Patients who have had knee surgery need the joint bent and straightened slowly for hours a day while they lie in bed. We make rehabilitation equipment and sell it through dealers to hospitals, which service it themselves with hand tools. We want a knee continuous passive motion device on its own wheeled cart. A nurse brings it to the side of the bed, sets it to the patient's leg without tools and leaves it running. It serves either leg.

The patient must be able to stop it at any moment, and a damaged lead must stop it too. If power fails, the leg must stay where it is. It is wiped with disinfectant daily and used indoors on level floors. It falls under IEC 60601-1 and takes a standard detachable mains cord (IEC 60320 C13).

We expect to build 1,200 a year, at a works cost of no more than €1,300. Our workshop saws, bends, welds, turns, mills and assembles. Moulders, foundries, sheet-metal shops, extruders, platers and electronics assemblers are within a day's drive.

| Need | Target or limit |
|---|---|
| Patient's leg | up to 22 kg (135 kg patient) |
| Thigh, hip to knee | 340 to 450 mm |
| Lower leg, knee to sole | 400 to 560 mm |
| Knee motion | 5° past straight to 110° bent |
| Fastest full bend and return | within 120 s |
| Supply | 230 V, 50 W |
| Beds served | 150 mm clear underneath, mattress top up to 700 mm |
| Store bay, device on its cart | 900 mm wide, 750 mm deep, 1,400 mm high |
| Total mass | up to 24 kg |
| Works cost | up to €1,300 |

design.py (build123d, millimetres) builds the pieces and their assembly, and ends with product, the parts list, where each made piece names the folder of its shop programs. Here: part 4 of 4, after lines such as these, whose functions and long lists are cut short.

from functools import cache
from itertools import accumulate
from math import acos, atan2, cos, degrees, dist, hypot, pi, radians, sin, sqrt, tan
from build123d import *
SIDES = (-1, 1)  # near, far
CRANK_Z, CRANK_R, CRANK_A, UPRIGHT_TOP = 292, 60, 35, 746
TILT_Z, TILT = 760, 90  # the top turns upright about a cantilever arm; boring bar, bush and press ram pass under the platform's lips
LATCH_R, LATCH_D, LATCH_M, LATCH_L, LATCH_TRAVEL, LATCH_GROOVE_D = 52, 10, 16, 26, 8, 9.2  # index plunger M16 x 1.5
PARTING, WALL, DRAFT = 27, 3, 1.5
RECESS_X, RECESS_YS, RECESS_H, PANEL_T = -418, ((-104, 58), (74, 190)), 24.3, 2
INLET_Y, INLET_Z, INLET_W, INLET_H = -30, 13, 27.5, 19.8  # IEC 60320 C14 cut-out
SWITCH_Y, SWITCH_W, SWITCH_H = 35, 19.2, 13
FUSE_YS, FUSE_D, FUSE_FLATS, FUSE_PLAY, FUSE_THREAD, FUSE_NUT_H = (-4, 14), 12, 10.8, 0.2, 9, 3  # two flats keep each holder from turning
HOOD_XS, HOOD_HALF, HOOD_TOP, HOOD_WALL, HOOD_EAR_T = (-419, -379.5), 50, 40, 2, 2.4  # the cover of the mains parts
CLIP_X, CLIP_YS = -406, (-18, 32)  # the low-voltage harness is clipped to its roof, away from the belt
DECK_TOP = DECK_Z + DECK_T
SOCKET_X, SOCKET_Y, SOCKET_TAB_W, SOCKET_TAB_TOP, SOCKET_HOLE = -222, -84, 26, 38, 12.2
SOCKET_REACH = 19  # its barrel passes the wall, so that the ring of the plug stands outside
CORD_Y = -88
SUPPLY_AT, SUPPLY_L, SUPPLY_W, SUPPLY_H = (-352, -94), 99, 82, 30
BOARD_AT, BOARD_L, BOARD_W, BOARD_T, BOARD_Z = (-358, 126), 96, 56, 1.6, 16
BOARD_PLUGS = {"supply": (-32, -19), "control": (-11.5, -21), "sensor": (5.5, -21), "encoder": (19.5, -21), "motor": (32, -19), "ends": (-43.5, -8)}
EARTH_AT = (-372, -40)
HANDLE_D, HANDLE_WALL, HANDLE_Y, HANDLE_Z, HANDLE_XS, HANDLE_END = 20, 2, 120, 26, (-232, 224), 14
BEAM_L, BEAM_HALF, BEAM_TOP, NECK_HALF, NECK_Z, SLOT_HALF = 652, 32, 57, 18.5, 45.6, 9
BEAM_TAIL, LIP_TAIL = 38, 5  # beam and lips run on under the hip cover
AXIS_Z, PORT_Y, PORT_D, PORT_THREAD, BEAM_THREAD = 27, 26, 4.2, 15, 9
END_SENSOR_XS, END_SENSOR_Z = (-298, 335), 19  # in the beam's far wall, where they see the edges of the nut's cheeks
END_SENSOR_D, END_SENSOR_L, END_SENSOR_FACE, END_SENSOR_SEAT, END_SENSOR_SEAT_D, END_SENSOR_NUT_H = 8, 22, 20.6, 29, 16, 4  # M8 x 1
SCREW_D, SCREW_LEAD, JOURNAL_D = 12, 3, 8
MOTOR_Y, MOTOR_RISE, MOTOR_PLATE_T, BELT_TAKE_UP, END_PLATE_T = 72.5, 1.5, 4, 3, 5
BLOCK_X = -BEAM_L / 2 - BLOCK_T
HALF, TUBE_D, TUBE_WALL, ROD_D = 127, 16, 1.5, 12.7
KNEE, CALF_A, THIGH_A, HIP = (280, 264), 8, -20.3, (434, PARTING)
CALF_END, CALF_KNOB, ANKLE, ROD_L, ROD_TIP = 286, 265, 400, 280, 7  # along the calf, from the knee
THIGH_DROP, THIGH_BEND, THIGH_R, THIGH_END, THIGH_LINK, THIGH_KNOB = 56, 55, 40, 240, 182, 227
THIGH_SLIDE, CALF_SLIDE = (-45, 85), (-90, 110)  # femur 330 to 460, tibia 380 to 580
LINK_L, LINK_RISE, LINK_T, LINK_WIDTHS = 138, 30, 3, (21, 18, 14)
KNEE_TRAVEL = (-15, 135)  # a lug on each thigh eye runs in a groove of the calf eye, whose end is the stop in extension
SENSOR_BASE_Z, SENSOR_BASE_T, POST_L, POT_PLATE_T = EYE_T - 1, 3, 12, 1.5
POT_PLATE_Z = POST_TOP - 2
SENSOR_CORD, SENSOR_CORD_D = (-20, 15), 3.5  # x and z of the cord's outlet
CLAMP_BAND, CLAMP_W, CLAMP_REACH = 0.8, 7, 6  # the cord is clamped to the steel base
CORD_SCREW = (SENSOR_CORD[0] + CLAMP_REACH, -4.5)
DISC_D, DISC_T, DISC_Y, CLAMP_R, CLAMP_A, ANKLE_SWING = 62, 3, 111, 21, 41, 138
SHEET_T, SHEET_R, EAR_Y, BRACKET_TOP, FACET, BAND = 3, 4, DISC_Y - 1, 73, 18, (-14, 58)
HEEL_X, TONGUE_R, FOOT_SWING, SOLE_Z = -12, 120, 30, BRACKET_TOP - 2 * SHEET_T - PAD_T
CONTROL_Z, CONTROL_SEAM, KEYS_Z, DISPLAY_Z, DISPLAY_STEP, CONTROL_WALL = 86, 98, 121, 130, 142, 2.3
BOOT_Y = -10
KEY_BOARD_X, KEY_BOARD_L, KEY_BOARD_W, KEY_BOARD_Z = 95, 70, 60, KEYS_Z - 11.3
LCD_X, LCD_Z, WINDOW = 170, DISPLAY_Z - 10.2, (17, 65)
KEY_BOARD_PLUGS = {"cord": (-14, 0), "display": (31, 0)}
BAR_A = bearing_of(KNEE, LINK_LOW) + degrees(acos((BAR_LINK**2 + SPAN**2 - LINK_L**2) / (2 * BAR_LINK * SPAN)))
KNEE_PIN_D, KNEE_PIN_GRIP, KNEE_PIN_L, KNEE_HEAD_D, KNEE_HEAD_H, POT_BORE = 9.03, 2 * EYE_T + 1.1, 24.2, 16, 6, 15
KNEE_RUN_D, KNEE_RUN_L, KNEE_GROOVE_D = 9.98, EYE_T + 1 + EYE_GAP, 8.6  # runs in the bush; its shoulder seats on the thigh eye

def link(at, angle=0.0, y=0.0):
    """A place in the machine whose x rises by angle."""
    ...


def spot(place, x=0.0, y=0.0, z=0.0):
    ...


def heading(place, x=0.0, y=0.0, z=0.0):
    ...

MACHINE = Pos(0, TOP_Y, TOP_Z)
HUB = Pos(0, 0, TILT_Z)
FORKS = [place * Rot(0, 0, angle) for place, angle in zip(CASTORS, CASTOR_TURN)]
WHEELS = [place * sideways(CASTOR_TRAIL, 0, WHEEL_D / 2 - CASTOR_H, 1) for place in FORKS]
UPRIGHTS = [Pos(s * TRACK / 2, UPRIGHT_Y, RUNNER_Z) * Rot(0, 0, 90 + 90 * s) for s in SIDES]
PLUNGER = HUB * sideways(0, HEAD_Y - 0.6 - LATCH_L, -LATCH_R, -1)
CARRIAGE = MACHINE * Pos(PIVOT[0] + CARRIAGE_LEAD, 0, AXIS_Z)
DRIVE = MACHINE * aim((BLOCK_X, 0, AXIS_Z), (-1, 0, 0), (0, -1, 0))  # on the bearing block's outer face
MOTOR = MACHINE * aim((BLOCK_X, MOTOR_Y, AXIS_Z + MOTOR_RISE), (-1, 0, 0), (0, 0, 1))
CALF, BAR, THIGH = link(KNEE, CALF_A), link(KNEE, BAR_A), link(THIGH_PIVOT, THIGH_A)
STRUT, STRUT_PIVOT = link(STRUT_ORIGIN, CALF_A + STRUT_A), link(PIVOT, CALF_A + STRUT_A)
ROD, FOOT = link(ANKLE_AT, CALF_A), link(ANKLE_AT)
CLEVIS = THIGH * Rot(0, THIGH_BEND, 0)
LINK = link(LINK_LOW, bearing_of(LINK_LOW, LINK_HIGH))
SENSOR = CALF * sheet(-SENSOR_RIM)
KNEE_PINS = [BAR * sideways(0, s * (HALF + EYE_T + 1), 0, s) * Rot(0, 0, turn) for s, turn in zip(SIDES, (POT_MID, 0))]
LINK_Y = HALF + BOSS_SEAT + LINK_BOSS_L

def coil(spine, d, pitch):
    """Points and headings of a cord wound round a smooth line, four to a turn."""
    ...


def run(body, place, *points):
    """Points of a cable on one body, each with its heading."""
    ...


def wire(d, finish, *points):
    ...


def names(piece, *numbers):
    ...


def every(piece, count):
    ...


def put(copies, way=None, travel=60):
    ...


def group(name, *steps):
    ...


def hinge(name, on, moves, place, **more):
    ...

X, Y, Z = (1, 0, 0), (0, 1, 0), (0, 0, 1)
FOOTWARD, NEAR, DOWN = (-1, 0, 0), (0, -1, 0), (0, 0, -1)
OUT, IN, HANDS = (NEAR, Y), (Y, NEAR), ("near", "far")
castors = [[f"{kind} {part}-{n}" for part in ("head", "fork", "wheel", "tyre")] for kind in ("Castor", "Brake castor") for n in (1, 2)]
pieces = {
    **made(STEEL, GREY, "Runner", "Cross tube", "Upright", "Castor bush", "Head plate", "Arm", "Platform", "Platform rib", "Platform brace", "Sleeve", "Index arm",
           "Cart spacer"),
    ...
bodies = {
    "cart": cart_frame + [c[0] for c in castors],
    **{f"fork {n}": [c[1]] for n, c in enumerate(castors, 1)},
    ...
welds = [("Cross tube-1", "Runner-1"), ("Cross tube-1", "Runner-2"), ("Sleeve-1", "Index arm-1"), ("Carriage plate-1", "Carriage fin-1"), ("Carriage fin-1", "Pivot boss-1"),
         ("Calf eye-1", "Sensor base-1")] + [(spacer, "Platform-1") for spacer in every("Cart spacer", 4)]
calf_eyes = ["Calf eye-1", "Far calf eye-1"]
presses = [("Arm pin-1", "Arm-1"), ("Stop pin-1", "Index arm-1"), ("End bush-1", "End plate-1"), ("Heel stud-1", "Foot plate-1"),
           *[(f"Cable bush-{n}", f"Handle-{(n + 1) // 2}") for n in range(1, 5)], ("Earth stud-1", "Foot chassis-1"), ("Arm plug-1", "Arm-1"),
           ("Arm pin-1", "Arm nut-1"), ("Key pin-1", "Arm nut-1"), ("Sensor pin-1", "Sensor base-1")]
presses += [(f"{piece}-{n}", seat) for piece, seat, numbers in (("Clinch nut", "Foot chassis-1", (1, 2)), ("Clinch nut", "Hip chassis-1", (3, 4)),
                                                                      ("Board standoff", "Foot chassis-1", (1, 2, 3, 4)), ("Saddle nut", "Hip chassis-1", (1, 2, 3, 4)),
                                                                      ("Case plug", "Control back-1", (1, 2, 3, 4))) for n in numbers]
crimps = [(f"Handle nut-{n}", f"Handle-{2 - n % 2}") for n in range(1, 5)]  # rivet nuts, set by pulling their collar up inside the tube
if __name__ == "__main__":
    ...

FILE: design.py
    for n, hand in enumerate(HANDS, 1):
        thigh = f"{hand.capitalize()} thigh tube-1"
        welds += [(f"{a}-{n}", f"{b}-{n}") for a, b in (("Upright", "Runner"), ("Castor bush", "Runner"), ("Hanger lug", "Calf tube"), ("Knob boss", "Calf tube"),
                                                        ("Thigh eye", "Thigh bar"), ("Ankle boss", "Calf rod"), ("Ankle boss", "Ankle disc"))]
        welds += [(f"Castor bush-{n + 2}", f"Runner-{n}"), (f"Head plate-{n}", "Upright-1"), (f"Head plate-{n}", "Upright-2"), (f"Head plate-{n}", "Arm-1"),
                  (f"Platform rib-{n}", "Platform-1"), (f"Platform rib-{n}", "Sleeve-1"), (f"Strut lug-{n}", "Strut-1"), (f"Calf tube-{n}", "Strut-1"), (calf_eyes[n - 1], f"Calf tube-{n}"),
                  (f"Clevis-{n}", thigh), (f"Knob boss-{n + 2}", thigh), (f"Link boss-{n}", thigh), (f"Link boss-{n + 2}", f"Thigh bar-{n}"),
                  (f"Platform brace-{n}", "Platform-1"), (f"Platform brace-{n}", "Platform rib-1"), (f"Platform brace-{n}", "Platform rib-2"), (f"Nut cheek-{n}", "Carriage plate-1")]
        presses += [(f"{a}-{n}", f"{b}-{n}") for a, b in (("Tube plug", "Runner"), ("Hanger bush", "Hanger lug"),
                                                          ("Bar plug", "Thigh bar"), ("Knee pin", "Thigh eye"), ("Knee cap", "Knee pin"), ("Link bush", "Curved link"))]
        presses += [(f"Tube plug-{n + 2}", f"Runner-{n}"), (f"Tube plug-{n + 4}", f"Upright-{n}"), (f"Arm bush-{n}", "Sleeve-1"), (f"Pivot bush-{n}", "Pivot boss-1"),
                    (f"Link bush-{n + 2}", f"Curved link-{n}"), (f"Bow pin-{n}", "Hip bow-1"), (f"Knee bush-{n}", calf_eyes[n - 1])]
    glued = [("Slot lip-1", "Beam-1"), ("Slot lip-2", "Beam-1"), ("Foam grip-1", "Handle-1"), ("Foam grip-2", "Handle-2")]
    glued += [("Key film-1", "Control front-1"), ("Display window-1", "Control front-1")] + [(f"Rubber foot-{n}", f"{'Foot' if n < 3 else 'Hip'} tray-1") for n in range(1, 5)]
    glued += [("Cable clip-1", "Mains cover-1"), ("Cable clip-2", "Mains cover-1"), ("Control gasket-1", "Control back-1"),
              ("Brake lining-1", "Index arm-1"), ("Friction pad-1", "Foot plate-1"), ("End buffer-1", "Bearing block-1"), ("End buffer-2", "End plate-1")]
    mains_parts = ["Mains inlet-1", "Mains switch-1"]
    snaps = [(part, "Foot tray-1") for part in mains_parts] + [("Control back-1", "Dock-1"), ("Sensor cord guard-1", "Sensor cover-1")]

    calf_way = heading(CALF, 1)
    joints = [
        *[{"name": f"swivel {n}", "type": "hinge", "on": "cart", "moves": f"fork {n}", "at": spot(place), "axis": Z} for n, place in enumerate(FORKS, 1)],
        *[{"name": f"wheel {n}", "type": "hinge", "on": f"fork {n}", "moves": f"wheel {n}", "at": spot(place), "axis": heading(place, z=1)} for n, place in enumerate(WHEELS, 1)],
        # The plunger locks both ends. Between them the brake holds the top, whose weight turns it with 15 N m at most: the springs press lining and bush
        # with 1460 N, which gives 0.4 x 32 mm + 0.15 x 19 mm, or 23 N m
        hinge("tilt", "cart", "base", HUB, range=[0, TILT], after={"latch": LATCH_TRAVEL}, holds_by=["Plunger pin-1", "Head plate-1"]),
        {"name": "latch", "type": "slide", "on": "base", "moves": "plunger", "at": spot(PLUNGER), "axis": NEAR, "range": [0, LATCH_TRAVEL], "holds_by": ["Plunger body-1", "Plunger pin-1"]},
        # The range gives -10 to 120 degrees at the knee with the leg set as it stands. All thigh settings together use -168 to 422; the end sensors cut the drive at -171 and 427,
        # the sliders meet the buffers at -174 and 431, and the solid ends lie 5 further. The encoder's count is set once at the foot sensor, with the thigh drawn right out, and
        # is stored at switch-off, as the screw locks itself; with the knee sensor it gives the femur setting, which is not entered.
        # On a long leg the foot support comes down to the beam before 120 degrees. The controller ends flexion 10 mm above it, by the linkage, the tibia and the ankle's tilt;
        # it asks for these two at each switch-on, and takes 580 and 40 degrees plantar until it has them. A wrong entry can bring contact only past 50 degrees, where the drive
        # trips at 190 N; the calf rods bear 235 N or more
        {"name": "carriage", "type": "slide", "on": "base", "moves": "carriage", "at": spot(CARRIAGE), "axis": X, "range": [-83, 409],
         "after": {"tilt": 0, "near thigh length": 0, "far thigh length": 0}},
        {"name": "screw", "type": "hinge", "on": "base", "moves": "screw", "at": spot(DRIVE), "axis": X},
        {"name": "motor", "type": "hinge", "on": "base", "moves": "motor shaft", "at": spot(MOTOR), "axis": X},
        hinge("strut", "carriage", "calf", STRUT_PIVOT),
        hinge("hip", "base", "bow", link(HIP)),
        *[{"name": f"{hand} thigh length", "type": "slide", "on": "bow", "moves": f"{hand} thigh", "at": spot(THIGH, THIGH_KNOB, s * HALF, -THIGH_DROP), "axis": heading(THIGH, -1),
           "range": list(THIGH_SLIDE), "after": {"tilt": 0, "carriage": 0}, "comes_out": True, "holds_by": [f"Thigh knob-{n}", "Hip bow-1"]} for n, s, hand in zip((1, 2), SIDES, HANDS)],
        *[hinge(f"{hand} knee", "calf", f"{hand} bar", CALF * Pos(0, s * HALF, 0)) for s, hand in zip(SIDES, HANDS)],
        *[hinge(f"{hand} link", f"{hand} bar", f"{hand} link", LINK * Pos(LINK_L, s * LINK_Y, 0)) for s, hand in zip(SIDES, HANDS)],
        {"name": "calf length", "type": "slide", "on": "calf", "moves": "near rod", "at": spot(CALF, -CALF_KNOB, -HALF), "axis": heading(CALF, -1), "range": list(CALF_SLIDE),
         "comes_out": True, "holds_by": ["Calf knob-1", "Calf rod-1"]},
        hinge("ankle", "near rod", "bracket", FOOT * Pos(0, -EAR_Y, 0), range=[0, ANKLE_SWING], holds_by=["Friction washer-1", "Ankle disc-1"]),
        {"name": "far calf length", "type": "slide", "on": "calf", "moves": "far rod", "at": spot(CALF, -CALF_KNOB, HALF), "axis": heading(CALF, -1), "range": list(CALF_SLIDE),
         "comes_out": True, "holds_by": ["Calf knob-2", "Calf rod-2"]},
        {"name": "foot rotation", "type": "hinge", "on": "bracket", "moves": "sole", "at": spot(FOOT, HEEL_X, 0, BRACKET_TOP), "axis": Z, "range": [-FOOT_SWING, FOOT_SWING],
         "after": {"ankle": 90}, "holds_by": ["Friction pad-1", "Foot bracket-1"]},
    ]
    loops = [{"between": between, "at": spot(place), "axis": Y} for s, hand in zip(SIDES, HANDS)
             for between, place in ((["calf", f"{hand} thigh"], THIGH * Pos(0, s * HALF, 0)), ([f"{hand} link", f"{hand} thigh"], LINK * Pos(0, s * LINK_Y, 0)))]
    loops.append({"between": ["bracket", "far rod"], "at": spot(FOOT, 0, EAR_Y), "axis": Y})

    def pair(piece, ways, travel=40, first=1):
        """The near and the far copy, each from its own side."""
        return [put(f"{piece}-{n}", way, travel) for n, way in enumerate(ways, first)]

    calf_up, calf_down, calf_back, thigh_back, bar_way = heading(CALF, z=1), heading(CALF, z=-1), heading(CALF, -1), heading(THIGH, -1), heading(BAR, 1)
    cart_steps = [
        put("Runner-1"), put("Cross tube-1", X), put("Runner-2", X), put(every("Upright", 2), Z), put(every("Castor bush", 4), DOWN), *pair("Head plate", OUT), put("Arm-1", NEAR, 380),
        put(names("Tube plug", 1, 2), NEAR), put(names("Tube plug", 3, 4), Y), *pair("Tube plug", [heading(p * Rot(0, CRANK_A, 0), z=1) for p in UPRIGHTS], 20, 5),
        *[put(castor, DOWN) for castor in castors],
        group("top", put("Sleeve-1"), put("Platform rib-2", NEAR, 120), put("Platform rib-1", NEAR), put("Index arm-1", Y), put("Platform-1", Z), put(every("Platform brace", 2), DOWN),
              put(every("Cart spacer", 4), Z), put("Stop pin-1", Y), *pair("Arm bush", OUT), put("Brake lining-1", Y),
              group("plunger", put(["Plunger body-1", "Plunger pin-1"]), put("Plunger nut-1", Y)), put("@plunger", NEAR)),
        put("Arm nut-1", NEAR), put("Arm pin-1", X), put("Key pin-1", NEAR), put("Arm plug-1", Y),
        put("@top", NEAR, 340), put("Brake washer-1", NEAR), put("Brake springs-1", NEAR), put("Brake screw, thread lock-1", NEAR)]
    base_steps = [
        put("Beam-1"), *pair("Slot lip", (X, X), BEAM_L + BEAM_TAIL + 20),
        group("carriage", put("Carriage plate-1"), put(every("Nut cheek", 2), DOWN), put("Carriage fin-1", Z), put("Pivot boss-1", NEAR), *pair("Pivot bush", OUT), put(every("Slider", 2), DOWN),
              put(every("Slider screw", 4), Z, 20), put("Lead screw nut-1", DOWN), put("Lead screw-1", FOOTWARD, 580)),
        put("@carriage", FOOTWARD, 720), put(every("End sensor", 2), Y, 20), put(every("End sensor nut", 2), Y, 20),
        group("block", put("Bearing block-1"), put("End buffer-1", X)), put("@block", FOOTWARD), put(["Bearing outer ring-1", "Bearing inner ring-1"], FOOTWARD),
        group("motor", put("Motor plate-1"), put(["Gear motor-1", "Motor shaft-1"], X), put(every("Motor screw, thread lock", 4), FOOTWARD)),
        put("@motor", FOOTWARD, 150), put("Beam earth terminal-1", FOOTWARD), put(every("Toothed washer", 2), FOOTWARD), put(every("Block screw", 2), FOOTWARD),
        put("Pulley spacer-1", FOOTWARD), put(every("Pulley", 2), FOOTWARD),
        put(every("Pulley set screw, thread lock", 2), Z), put("Lock nut-1", FOOTWARD),
        {"put": ["Belt-1"], "in_place": "wound"},  # the endless belt goes on with the pulleys while the motor plate is slid in, and is then drawn tight
        group("tail", put("End plate-1"), put("End bush-1", FOOTWARD), put("End buffer-2", FOOTWARD)), put("@tail", X), put(every("End screw", 2), X),
        group("foot deck", put("Foot chassis-1"), put(names("Clinch nut", 1, 2), Z), put(every("Board standoff", 4), DOWN), put("Earth stud-1", DOWN),
              *[put(part, Z) for part in (*every("Earth ring terminal", 3), "Earth lock washer-1", "Earth nut-1", "Power supply-1")], put(every("Supply screw", 4), DOWN),
              put("Main board-1", Z), put(every("Board screw", 4), Z), put("Control socket-1", FOOTWARD, 33), put("Socket nut-1", X)),
        put("@foot deck", DOWN), group("hip deck", put("Hip chassis-1"), put(names("Clinch nut", 3, 4), Z), put(every("Saddle nut", 4), DOWN)),
        put("@hip deck", DOWN), put(every("Beam screw, thread lock", 8), DOWN),
        put(every("Handle spacer", 4), Z),
        *[step for n in (1, 2) for step in (group(f"handle {n}", put(f"Handle-{n}"), put(f"Foam grip-{n}", X, 370), put(names("Handle nut", n, n + 2), DOWN)), put(f"@handle {n}", Z))],
        put(every("Handle screw", 4), DOWN), *pair("Cable bush", (FOOTWARD, X) * 2, 8),
        group("foot tray", put("Foot tray-1"), put(mains_parts + every("Fuse holder", 2), FOOTWARD, 80), put(every("Fuse holder nut", 2), X, 32),
              put(names("Rubber foot", 1, 2), DOWN)), put("@foot tray", DOWN),
        group("hip tray", put("Hip tray-1"), put(names("Rubber foot", 3, 4), DOWN)), put("@hip tray", DOWN),
        put(every("Tray washer", 8), DOWN), put(every("Tray screw", 8), DOWN), put("Cord grommet-1", Z),
        put("Mains cover-1", Z), put(every("Mains cover screw", 2), Z), put(every("Cable clip", 2), Z),
        put("Hip saddle-1", Z), group("bow", put("Hip bow-1"), {"put": every("Bow washer", 2), "along": "Hip bow-1"}, put(every("Bow pin", 2), heading(THIGH, z=1))),
        put("@bow", Z), put("Hip cap-1", Z), put(every("Saddle screw, thread lock", 4), Z),
        put("Foot cover-1", Z), {"put": ["Hip cover-1"], "path": [[0, 0, 40], [-250, 0, 0], [0, 0, 200]]}, put(every("Cover screw", 8), DOWN)]
    cradle_steps = [
        *[step for n, hand in enumerate(HANDS, 1) for step in (
            group(f"{hand} thigh", put(f"{hand.capitalize()} thigh tube-1"), put(f"Clevis-{n}", heading(CLEVIS, -1)), put([f"Knob boss-{n + 2}", f"Link boss-{n}"], OUT[n - 1])),
            put(f"@{hand} thigh", thigh_back, 190), put(f"Thigh knob-{n}", OUT[n - 1]))],
        group("calf", put("Strut-1"), put(every("Strut lug", 2), heading(STRUT, -1)), put(every("Calf tube", 2), calf_up), put(calf_eyes, calf_way),
              put(every("Hanger lug", 2), calf_down), put(every("Knob boss", 2), calf_up), put("Sensor base-1", NEAR), put(every("Hanger bush", 2), Y), *pair("Knee bush", OUT)),
        put("@calf", Z), put("Pivot pin-1", NEAR), put("Pivot clip-1", heading(STRUT, -1), 15), *pair("Thigh pin", OUT), *pair("Thigh clip", [heading(CLEVIS, -1)] * 2, 12),
        *pair("Knee shim", IN),
        *[step for n, hand in enumerate(HANDS, 1) for step in (
            group(f"{hand} bar", put(f"Thigh bar-{n}"), put(f"Thigh eye-{n}", heading(BAR, -1)), put(f"Link boss-{n + 2}", OUT[n - 1]), put(f"Bar plug-{n}", bar_way)),
            put(f"@{hand} bar", IN[n - 1]), put(f"Knee pin-{n}", OUT[n - 1]), put(f"Knee circlip-{n}", IN[n - 1]), put(f"Knee cap-{n}", IN[n - 1]),
            group(f"{hand} link", put(f"Curved link-{n}"), put(names("Link bush", n, n + 2), IN[n - 1])), put(f"@{hand} link", OUT[n - 1]), put(names("Link screw, thread lock", n, n + 2), OUT[n - 1]))],
        put(["Sensor post-1", "Sensor pin-1", "Cord clamp-1"], NEAR), put("Cord clamp screw, thread lock-1", NEAR),
        group("sensor", put("Sensor bridge-1"), put(["Potentiometer-1", "Potentiometer shaft-1"], NEAR), put("Potentiometer nut-1", Y)), put("@sensor", NEAR),
        put("Sensor set screw, thread lock-1", heading(KNEE_PINS[0], y=1)),
        group("sensor cover", put("Sensor cover-1"), put("Sensor cord guard-1", calf_down, 15)), put("@sensor cover", NEAR), put(["Sensor cover screw-1", "Nose screw-1"], NEAR)]
    foot_steps = [
        put("Foot bracket-1"), *pair("Friction washer", OUT),
        *[step for n, hand in enumerate(HANDS, 1) for step in (
            group(f"{hand} rod", put(f"Ankle boss-{n}"), put(f"Ankle disc-{n}", OUT[n - 1]), put(f"Calf rod-{n}", OUT[n - 1])), put(f"@{hand} rod", OUT[n - 1]))],
        *pair("Ankle washer", IN), *pair("Ankle screw, thread lock", IN), *pair("Clamp screw, thread lock", IN), *pair("Clamp spacer", OUT), *pair("Ankle knob", OUT),
        group("sole", put("Foot plate-1"), put("Heel stud-1", DOWN), put("Friction pad-1", Z)), put("@sole", DOWN, 30), put("Dock-1", Z), put(every("Dock screw", 2), DOWN),
        put(every("Dock nut", 2), Z), put("Heel spacer-1", Z), put("Heel knob-1", Z)]
    control_steps = [
        put("Control front-1"), put(["Key film-1", "Display window-1"], Z), put(["Key board-1", "Display-1"], DOWN), put(every("Control board screw", 8), DOWN),
        put("Control cord guard-1", DOWN), group("control back", put("Control back-1"), put("Control gasket-1", Z)), put("@control back", DOWN),
        put(every("Case screw", 4), DOWN), put(every("Case plug", 4), DOWN)]

    def plug(name, dx=0.0, dy=0.0):
        """Where a lead goes down into a header of the main board."""
        x, y = BOARD_PLUGS[name]
        return (BOARD_AT[0] + x + dx, BOARD_AT[1] + y + dy, BOARD_Z + BOARD_T), DOWN

    def terminal(number, way):
        """The supply's terminals: live, neutral, earth, 0 V, 24 V."""
        return (SUPPLY_AT[0] - SUPPLY_L / 2 + 8, SUPPLY_AT[1] + 19 - 9.5 * number, DECK_TOP + 22), way

    def clipped(lane):
        """The way of a lead through both clips, in its lane beside the others."""
        return [((CLIP_X + lane, y, HOOD_TOP + 3.4), Y) for y in (CLIP_YS[0] - 9, CLIP_YS[1] + 9)]

    inlet_x, fuse_x, switch_x, motor_x, plug_x = RECESS_X + 22.5, RECESS_X + 29, RECESS_X + 20, BLOCK_X + 94, SOCKET_X + SOCKET_REACH + 78
    motor_z, handle_lane = AXIS_Z + MOTOR_RISE, HANDLE_Z + 5
    foot_lead, hip_lead = (((x, END_SENSOR_FACE + END_SENSOR_L, END_SENSOR_Z), Y) for x in END_SENSOR_XS)
    (cord_x, cord_z), clamp_z, lug_z = SENSOR_CORD, SENSOR_BASE_Z + SENSOR_BASE_T + CLAMP_BAND + SENSOR_CORD_D / 2, POT_PLATE_Z + POT_PLATE_T + 2
    control_coil = coil([(-247, -50, 140), (-246, -50, 111), (-231, -50, 83), (-199, -50, 53), (-155, -50, 28), (-128, -50, 19)], 13, 6.5)
    knee_coil = coil([(231, -148, 205), (225, -148, 166), (216, -148, 126), (200, -140, 93), (182, -122, 68), (163, -103, 48)], 10.5, 4.6)
    cables = [
        wire(2, "brown plastic", ((inlet_x, INLET_Y + 7, 11), X), ((fuse_x, -16, 12), Y), ((fuse_x, FUSE_YS[0] - 2, INLET_Z), Y)),
        wire(2, "blue plastic", ((inlet_x, INLET_Y - 7, 11), X), ((-387, -37, 19), Z), ((-387, -28, 28), Y), ((-388, 5, 28), Y), ((fuse_x, FUSE_YS[1], INLET_Z + 2), DOWN)),
        wire(2, "brown plastic", ((-402, FUSE_YS[0], 18.4), Z), ((-397, 10, 31), (0.3, 1, 0)), ((-389, 28, 23), (0, 0.4, -1)), ((switch_x, SWITCH_Y - 4, 16.2), FOOTWARD)),
        wire(2, "blue plastic", ((-402, FUSE_YS[1], 18.4), Z), ((-398, 25, 32), (0.4, 1, 0)), ((-390, 38, 24), (0, 0.3, -1)), ((switch_x, SWITCH_Y + 4, 16.2), FOOTWARD)),
        wire(2, "brown plastic", ((switch_x, SWITCH_Y - 4, 9.8), X), ((-385, 31, 22), Z), ((-394, 21, 35), (-1, -1, 0)), ((-407, -10, 31), NEAR), ((-407, -55, 31), NEAR),
             ((-401, -69, 39), (1, -1, 0)), terminal(0, DOWN)),
        wire(2, "blue plastic", ((switch_x, SWITCH_Y + 4, 9.8), X), ((-385, 42, 22), Z), ((-398, 38, 35), (-1, -0.5, 0)), ((-411, 12, 31), NEAR), ((-411, -60, 31), NEAR),
             ((-402, -78, 39), (1, -1, 0)), terminal(1, DOWN)),
        wire(2, "#9fc03a plastic", ((inlet_x, INLET_Y, 16), X), ((-381, -33, 12), (1, -0.2, -0.2)), ((EARTH_AT[0] - 2, EARTH_AT[1] + 3.5, DECK_TOP + 0.6), (1, -0.6, -0.2))),

        wire(2, "#9fc03a plastic", ((EARTH_AT[0], EARTH_AT[1] - 4, DECK_TOP + 1.2), (0, -1, 0.8)), ((-375, -51, 28), Z), ((-377, -61, 43), NEAR), ((-385, -87, 43), (-1, -1, 0)), terminal(2, DOWN)),
        wire(2, "#9fc03a plastic", ((EARTH_AT[0] + 4, EARTH_AT[1], DECK_TOP + 2), (1, 0, 0.2)), ((-352, -42, 18), (1, 0, 1)), ((BLOCK_X - MOTOR_PLATE_T - 0.6, -PORT_Y - 5, AXIS_Z), Y)),
        *[wire(1.8, colour, terminal(number, Z), ((-402, y, 46), (-1, 1, 0.3)), ((CLIP_X + lane, -70, 49), Y), *clipped(lane), ((-410, 86 - lane, 40), (0.5, 1, 0)), plug("supply", across))
          for colour, number, y, lane, across in (("black plastic", 3, -97, -2.7, 2), ("red plastic", 4, -106, -4.7, -2))],
        wire(1.8, "red plastic", ((motor_x, MOTOR_Y + 12, motor_z), X), ((-238, 92, motor_z), Y), ((-252, 100, 30), FOOTWARD), ((-306, 102, 33), FOOTWARD), plug("motor", 2)),
        wire(1.8, "black plastic", ((motor_x, MOTOR_Y - 12, motor_z), X), ((-233, 70, 34), Y), ((-233, 86, 34), Y), ((-252, 103, 35), FOOTWARD), ((-310, 105, 37), FOOTWARD), plug("motor", -2)),
        wire(2.5, "grey plastic", ((motor_x + 2, MOTOR_Y + 7, motor_z + 7), (0, 1, 0.6)), ((-256, 97, 40), FOOTWARD), ((-322, 100, 41), FOOTWARD), plug("encoder")),
        wire(2.5, "black plastic", foot_lead, ((-298, 51, 28), Z), ((-300, 54, 43), (0, 0.4, 1)), ((-306, 72, 51), (-0.5, 1, 0)), ((-335, 104, 48), (-1, 0.6, -0.1)),
             ((-386, 115, 43), FOOTWARD), plug("ends", dy=-3)),
        wire(2.5, "black plastic", hip_lead, ((320, 62, 23), (-1, 0.5, 0.2)), ((275, 81, 28), (-1, 0.6, 0)), ((258, 104, 30), (-0.3, 1, 0)), ((240, HANDLE_Y, handle_lane), FOOTWARD),
             ((-248, HANDLE_Y, handle_lane), FOOTWARD), ((-283, 109, 42), (-1, 0, 0.1)), ((-335, 118, 44), (-1, 0.1, 0)), ((-386, 121, 42), FOOTWARD), plug("ends", dy=3)),
        wire(4, "grey plastic", ((SOCKET_X - 9, SOCKET_Y, PARTING), FOOTWARD), ((-295, -45, 28), FOOTWARD), ((-350, -44, 36), (-1, 0, 0.3)), ((-385, -44, 44), FOOTWARD), *clipped(4.6),
             ((-404.5, 72, 43), Y), ((-391, 88, 41), (1, 0.3, 0)), plug("control")),
        # The cores of the knee cord lie in a slack loop between its clamp and the potentiometer
        *[{"d": 0.9, "finish": colour,
           "through": run("calf", SENSOR, ((cord_x + k, 0, clamp_z), Y), ((cord_x + k, 4.5, 17.5), Z), ((cord_x + 1 + k, 0, 21.5), NEAR),
                          ((-12, -12 + k, lug_z + k), (1, -0.7, 0.1)), ((-5 * k, -15.5, lug_z + 0.6 * (1 - k)), (1, 0, -0.1)))}
          for k, colour in zip((-1, 0, 1), ("red plastic", "white plastic", "black plastic"))],
        {"d": SENSOR_CORD_D, "finish": "black rubber",
         "through": run("calf", SENSOR, ((cord_x, 0, clamp_z), NEAR), ((cord_x, CORD_SCREW[1] - CLAMP_W / 2, clamp_z), NEAR), ((cord_x, -14, cord_z), NEAR), ((cord_x, -38, cord_z), NEAR))
         + run("calf", MACHINE, *knee_coil[:len(knee_coil) // 2])
         + run("base", MACHINE, *knee_coil[len(knee_coil) // 2:], ((160, -93, 32), (0.5, 0.4, -0.6)), ((183, CORD_Y, PARTING), X), ((240, CORD_Y, PARTING), X),
               ((256, -104, 29), NEAR), ((240, -HANDLE_Y, handle_lane), FOOTWARD), ((-248, -HANDLE_Y, handle_lane), FOOTWARD), ((-272, -85, 35), (-0.3, 1, 0)),
               ((-305, -47, 36), FOOTWARD), ((-350, -48, 44), (-1, 0, 0.2)), ((-388, -48, 48), FOOTWARD), *clipped(0.4), ((-408.5, 74, 46), Y), ((-392, 92, 46), (1, 0.2, 0)),
               plug("sensor"))},
        {"d": 4.5, "finish": "black rubber",
         "through": run("sole", FOOT, ((KEY_BOARD_X + KEY_BOARD_PLUGS["cord"][0], 0, KEY_BOARD_Z), (-0.4, 0, -1)), ((56, BOOT_Y, CONTROL_SEAM), FOOTWARD), ((6, BOOT_Y, CONTROL_SEAM), FOOTWARD))
         + run("sole", MACHINE, ((-156, -34, 301), (-1, -0.6, -0.45)))
         + run("base", MACHINE, ((-220, -48, 241), (-0.6, -0.1, -1)), ((-246, -47, 156), (-0.1, 0, -1)), *control_coil, ((-108, -50, 19), X), ((-90, -67, 22), NEAR), ((-108, SOCKET_Y, PARTING), FOOTWARD), ((plug_x - 38, SOCKET_Y, PARTING), FOOTWARD))},
        {"d": 1, "finish": "grey plastic",
         "through": run("sole", FOOT, ((KEY_BOARD_X + KEY_BOARD_PLUGS["display"][0], 0, KEY_BOARD_Z), DOWN), ((140, 0, 100), X), ((LCD_X - 15.5, 0, LCD_Z - BOARD_T), Z))}]
    locked = {"tilt": 0, "near thigh length": 0, "far thigh length": 0, "calf length": 0}

    product = {
        "name": "Knee continuous passive motion machine on its bed cart",
        "yearly": 1200,
        "pieces": pieces,
        "bodies": bodies,
        "joins": [[*two, how] for how, listed in (("weld", welds), ("press", presses), ("crimp", crimps), ("glue", glued), ("snap", snaps)) for two in listed],
        "joints": joints,
        "loops": loops,
        "stops": [{"joint": "tilt", "at": a, "between": ["Stop pin-1", "Head plate-1"]} for a in (0, TILT)]
        + [{"joint": f"{hand} knee", "at": CALF_A - BAR_A - KNEE_TRAVEL[0], "between": [f"Thigh eye-{n}", calf_eyes[n - 1]]} for n, hand in enumerate(HANDS, 1)]
        + [{"joint": "ankle", "at": a, "between": ["Clamp screw, thread lock-1", "Ankle disc-1"]} for a in (0, ANKLE_SWING)]
        + [{"joint": "foot rotation", "at": s * FOOT_SWING, "between": ["Foot plate-1", "Foot bracket-1"]} for s in SIDES],
        "bends": [[lip, "Carriage fin-1"] for lip in every("Slot lip", 2)],
        "couples": [{"follows": "screw", "drive": "carriage", "ratio": -360 / SCREW_LEAD, "between": ["Lead screw-1", "Lead screw nut-1"], "unit": True},
                    {"follows": "motor", "drive": "screw", "between": ["Pulley-2", "Pulley-1"], "belt": "Belt-1"}],
        # 0.9 N m at 1.25 A through the belt and a screw of 42% efficiency, less the friction of the sliders; the peak is the H-bridge's highest limit, 1.38 A.
        # The knee sensor steps the limit down by comparators, so that the hinge gets 80 N m at most: the drive trips at 600 N up to 20 degrees, 330 N up to 50 and 190 N beyond.
        # A leg of 22 kg asks 380, 200 and 150 N there
        "drives": [{"joint": "carriage", "by": ["Gear motor-1", "Motor shaft-1"], "rated": 600, "peak": 670, "speed": 10}],
        "tools": [{"on": "Calf tube-1", "at": spot(CALF, -200), "payload_kg": 22}],
        "order": [*cart_steps,
                  group("machine", *base_steps, *cradle_steps, group("foot support", *foot_steps), put("@foot support", calf_back, 180), put(every("Calf knob", 2), calf_up),
                        group("control", *control_steps), put("@control", Z), put("Control plug-1", X, 20)),
                  put("@machine", Z), put(every("Cart knob spacer", 4), DOWN), put(every("Cart knob", 4), DOWN)],
        # Mains 100 to 240 V, 50 VA: inlet, a fuse T 1 A in each lead and two-pole switch, all under the mains cover, then the medical supply. The mains leads are double-insulated.
        # The earth goes to its own stud on the chassis, and from there to the supply and the beam.
        # 24 V, 2.2 A from the supply: the main board's H-bridge (limit 1.38 A) drives the gear motor through the stop relay by two 0.75 mm2 leads; screw and gearbox hold the leg, so there is no brake.
        # 24 V, 0.1 A behind a resettable fuse: both end sensors, the hip one by a lead through the far handle. Each gates the bridge's input for its direction; so does a broken lead.
        # 5 V, 0.1 A from the main board's regulator: its controller, the knee potentiometer by the knee cord, the motor's encoder by its own lead, and keys and display by the control cord.
        # The stop key has two normally closed contacts, each with its own core. One carries the relay's coil current to 0 V; dropped, the relay opens the motor's lead and shorts
        # the motor, and only the start key pulls it in again. The other feeds 5 V to the gates of both bridge inputs, so a short to 0 V there is a stop. The controller reads both,
        # asks for a press of the key at each switch-on, and won't start unless both opened. A broken core, a pulled plug or a hung controller also drops the relay.
        # The controller reverses at 60 N over the load that it learned on the first, slow stroke. If the current stays at the limit, a comparator drops the relay within 0.4 s.
        # The controller holds the knee sensor against the encoder, and stops when they differ by 3 degrees or the sensor reads out of range. Behind that, both knee hinges end at -15 degrees.
        "cables": cables,
        "show": [{"move": {**locked, "ankle": 95}, "seconds": 1}, {"move": {**locked, "carriage": 400}, "seconds": 2}, {"move": {**locked, "carriage": -80}, "seconds": 2},
                 {"move": {**locked, "carriage": 0, "ankle": 0}, "seconds": 1}],
        "tolerances": {"Knee pin": {"features": [{"at": [KNEE_PIN_D / 2, 0, -15], "size": "js6"}, {"at": [KNEE_RUN_D / 2, 0, -5], "size": "js7"}]}},
        "spec": {"grams": 19000, "volts": 230, "watts": 50},  # the machine weighs 10.9 kg and its cart 8 kg
    }
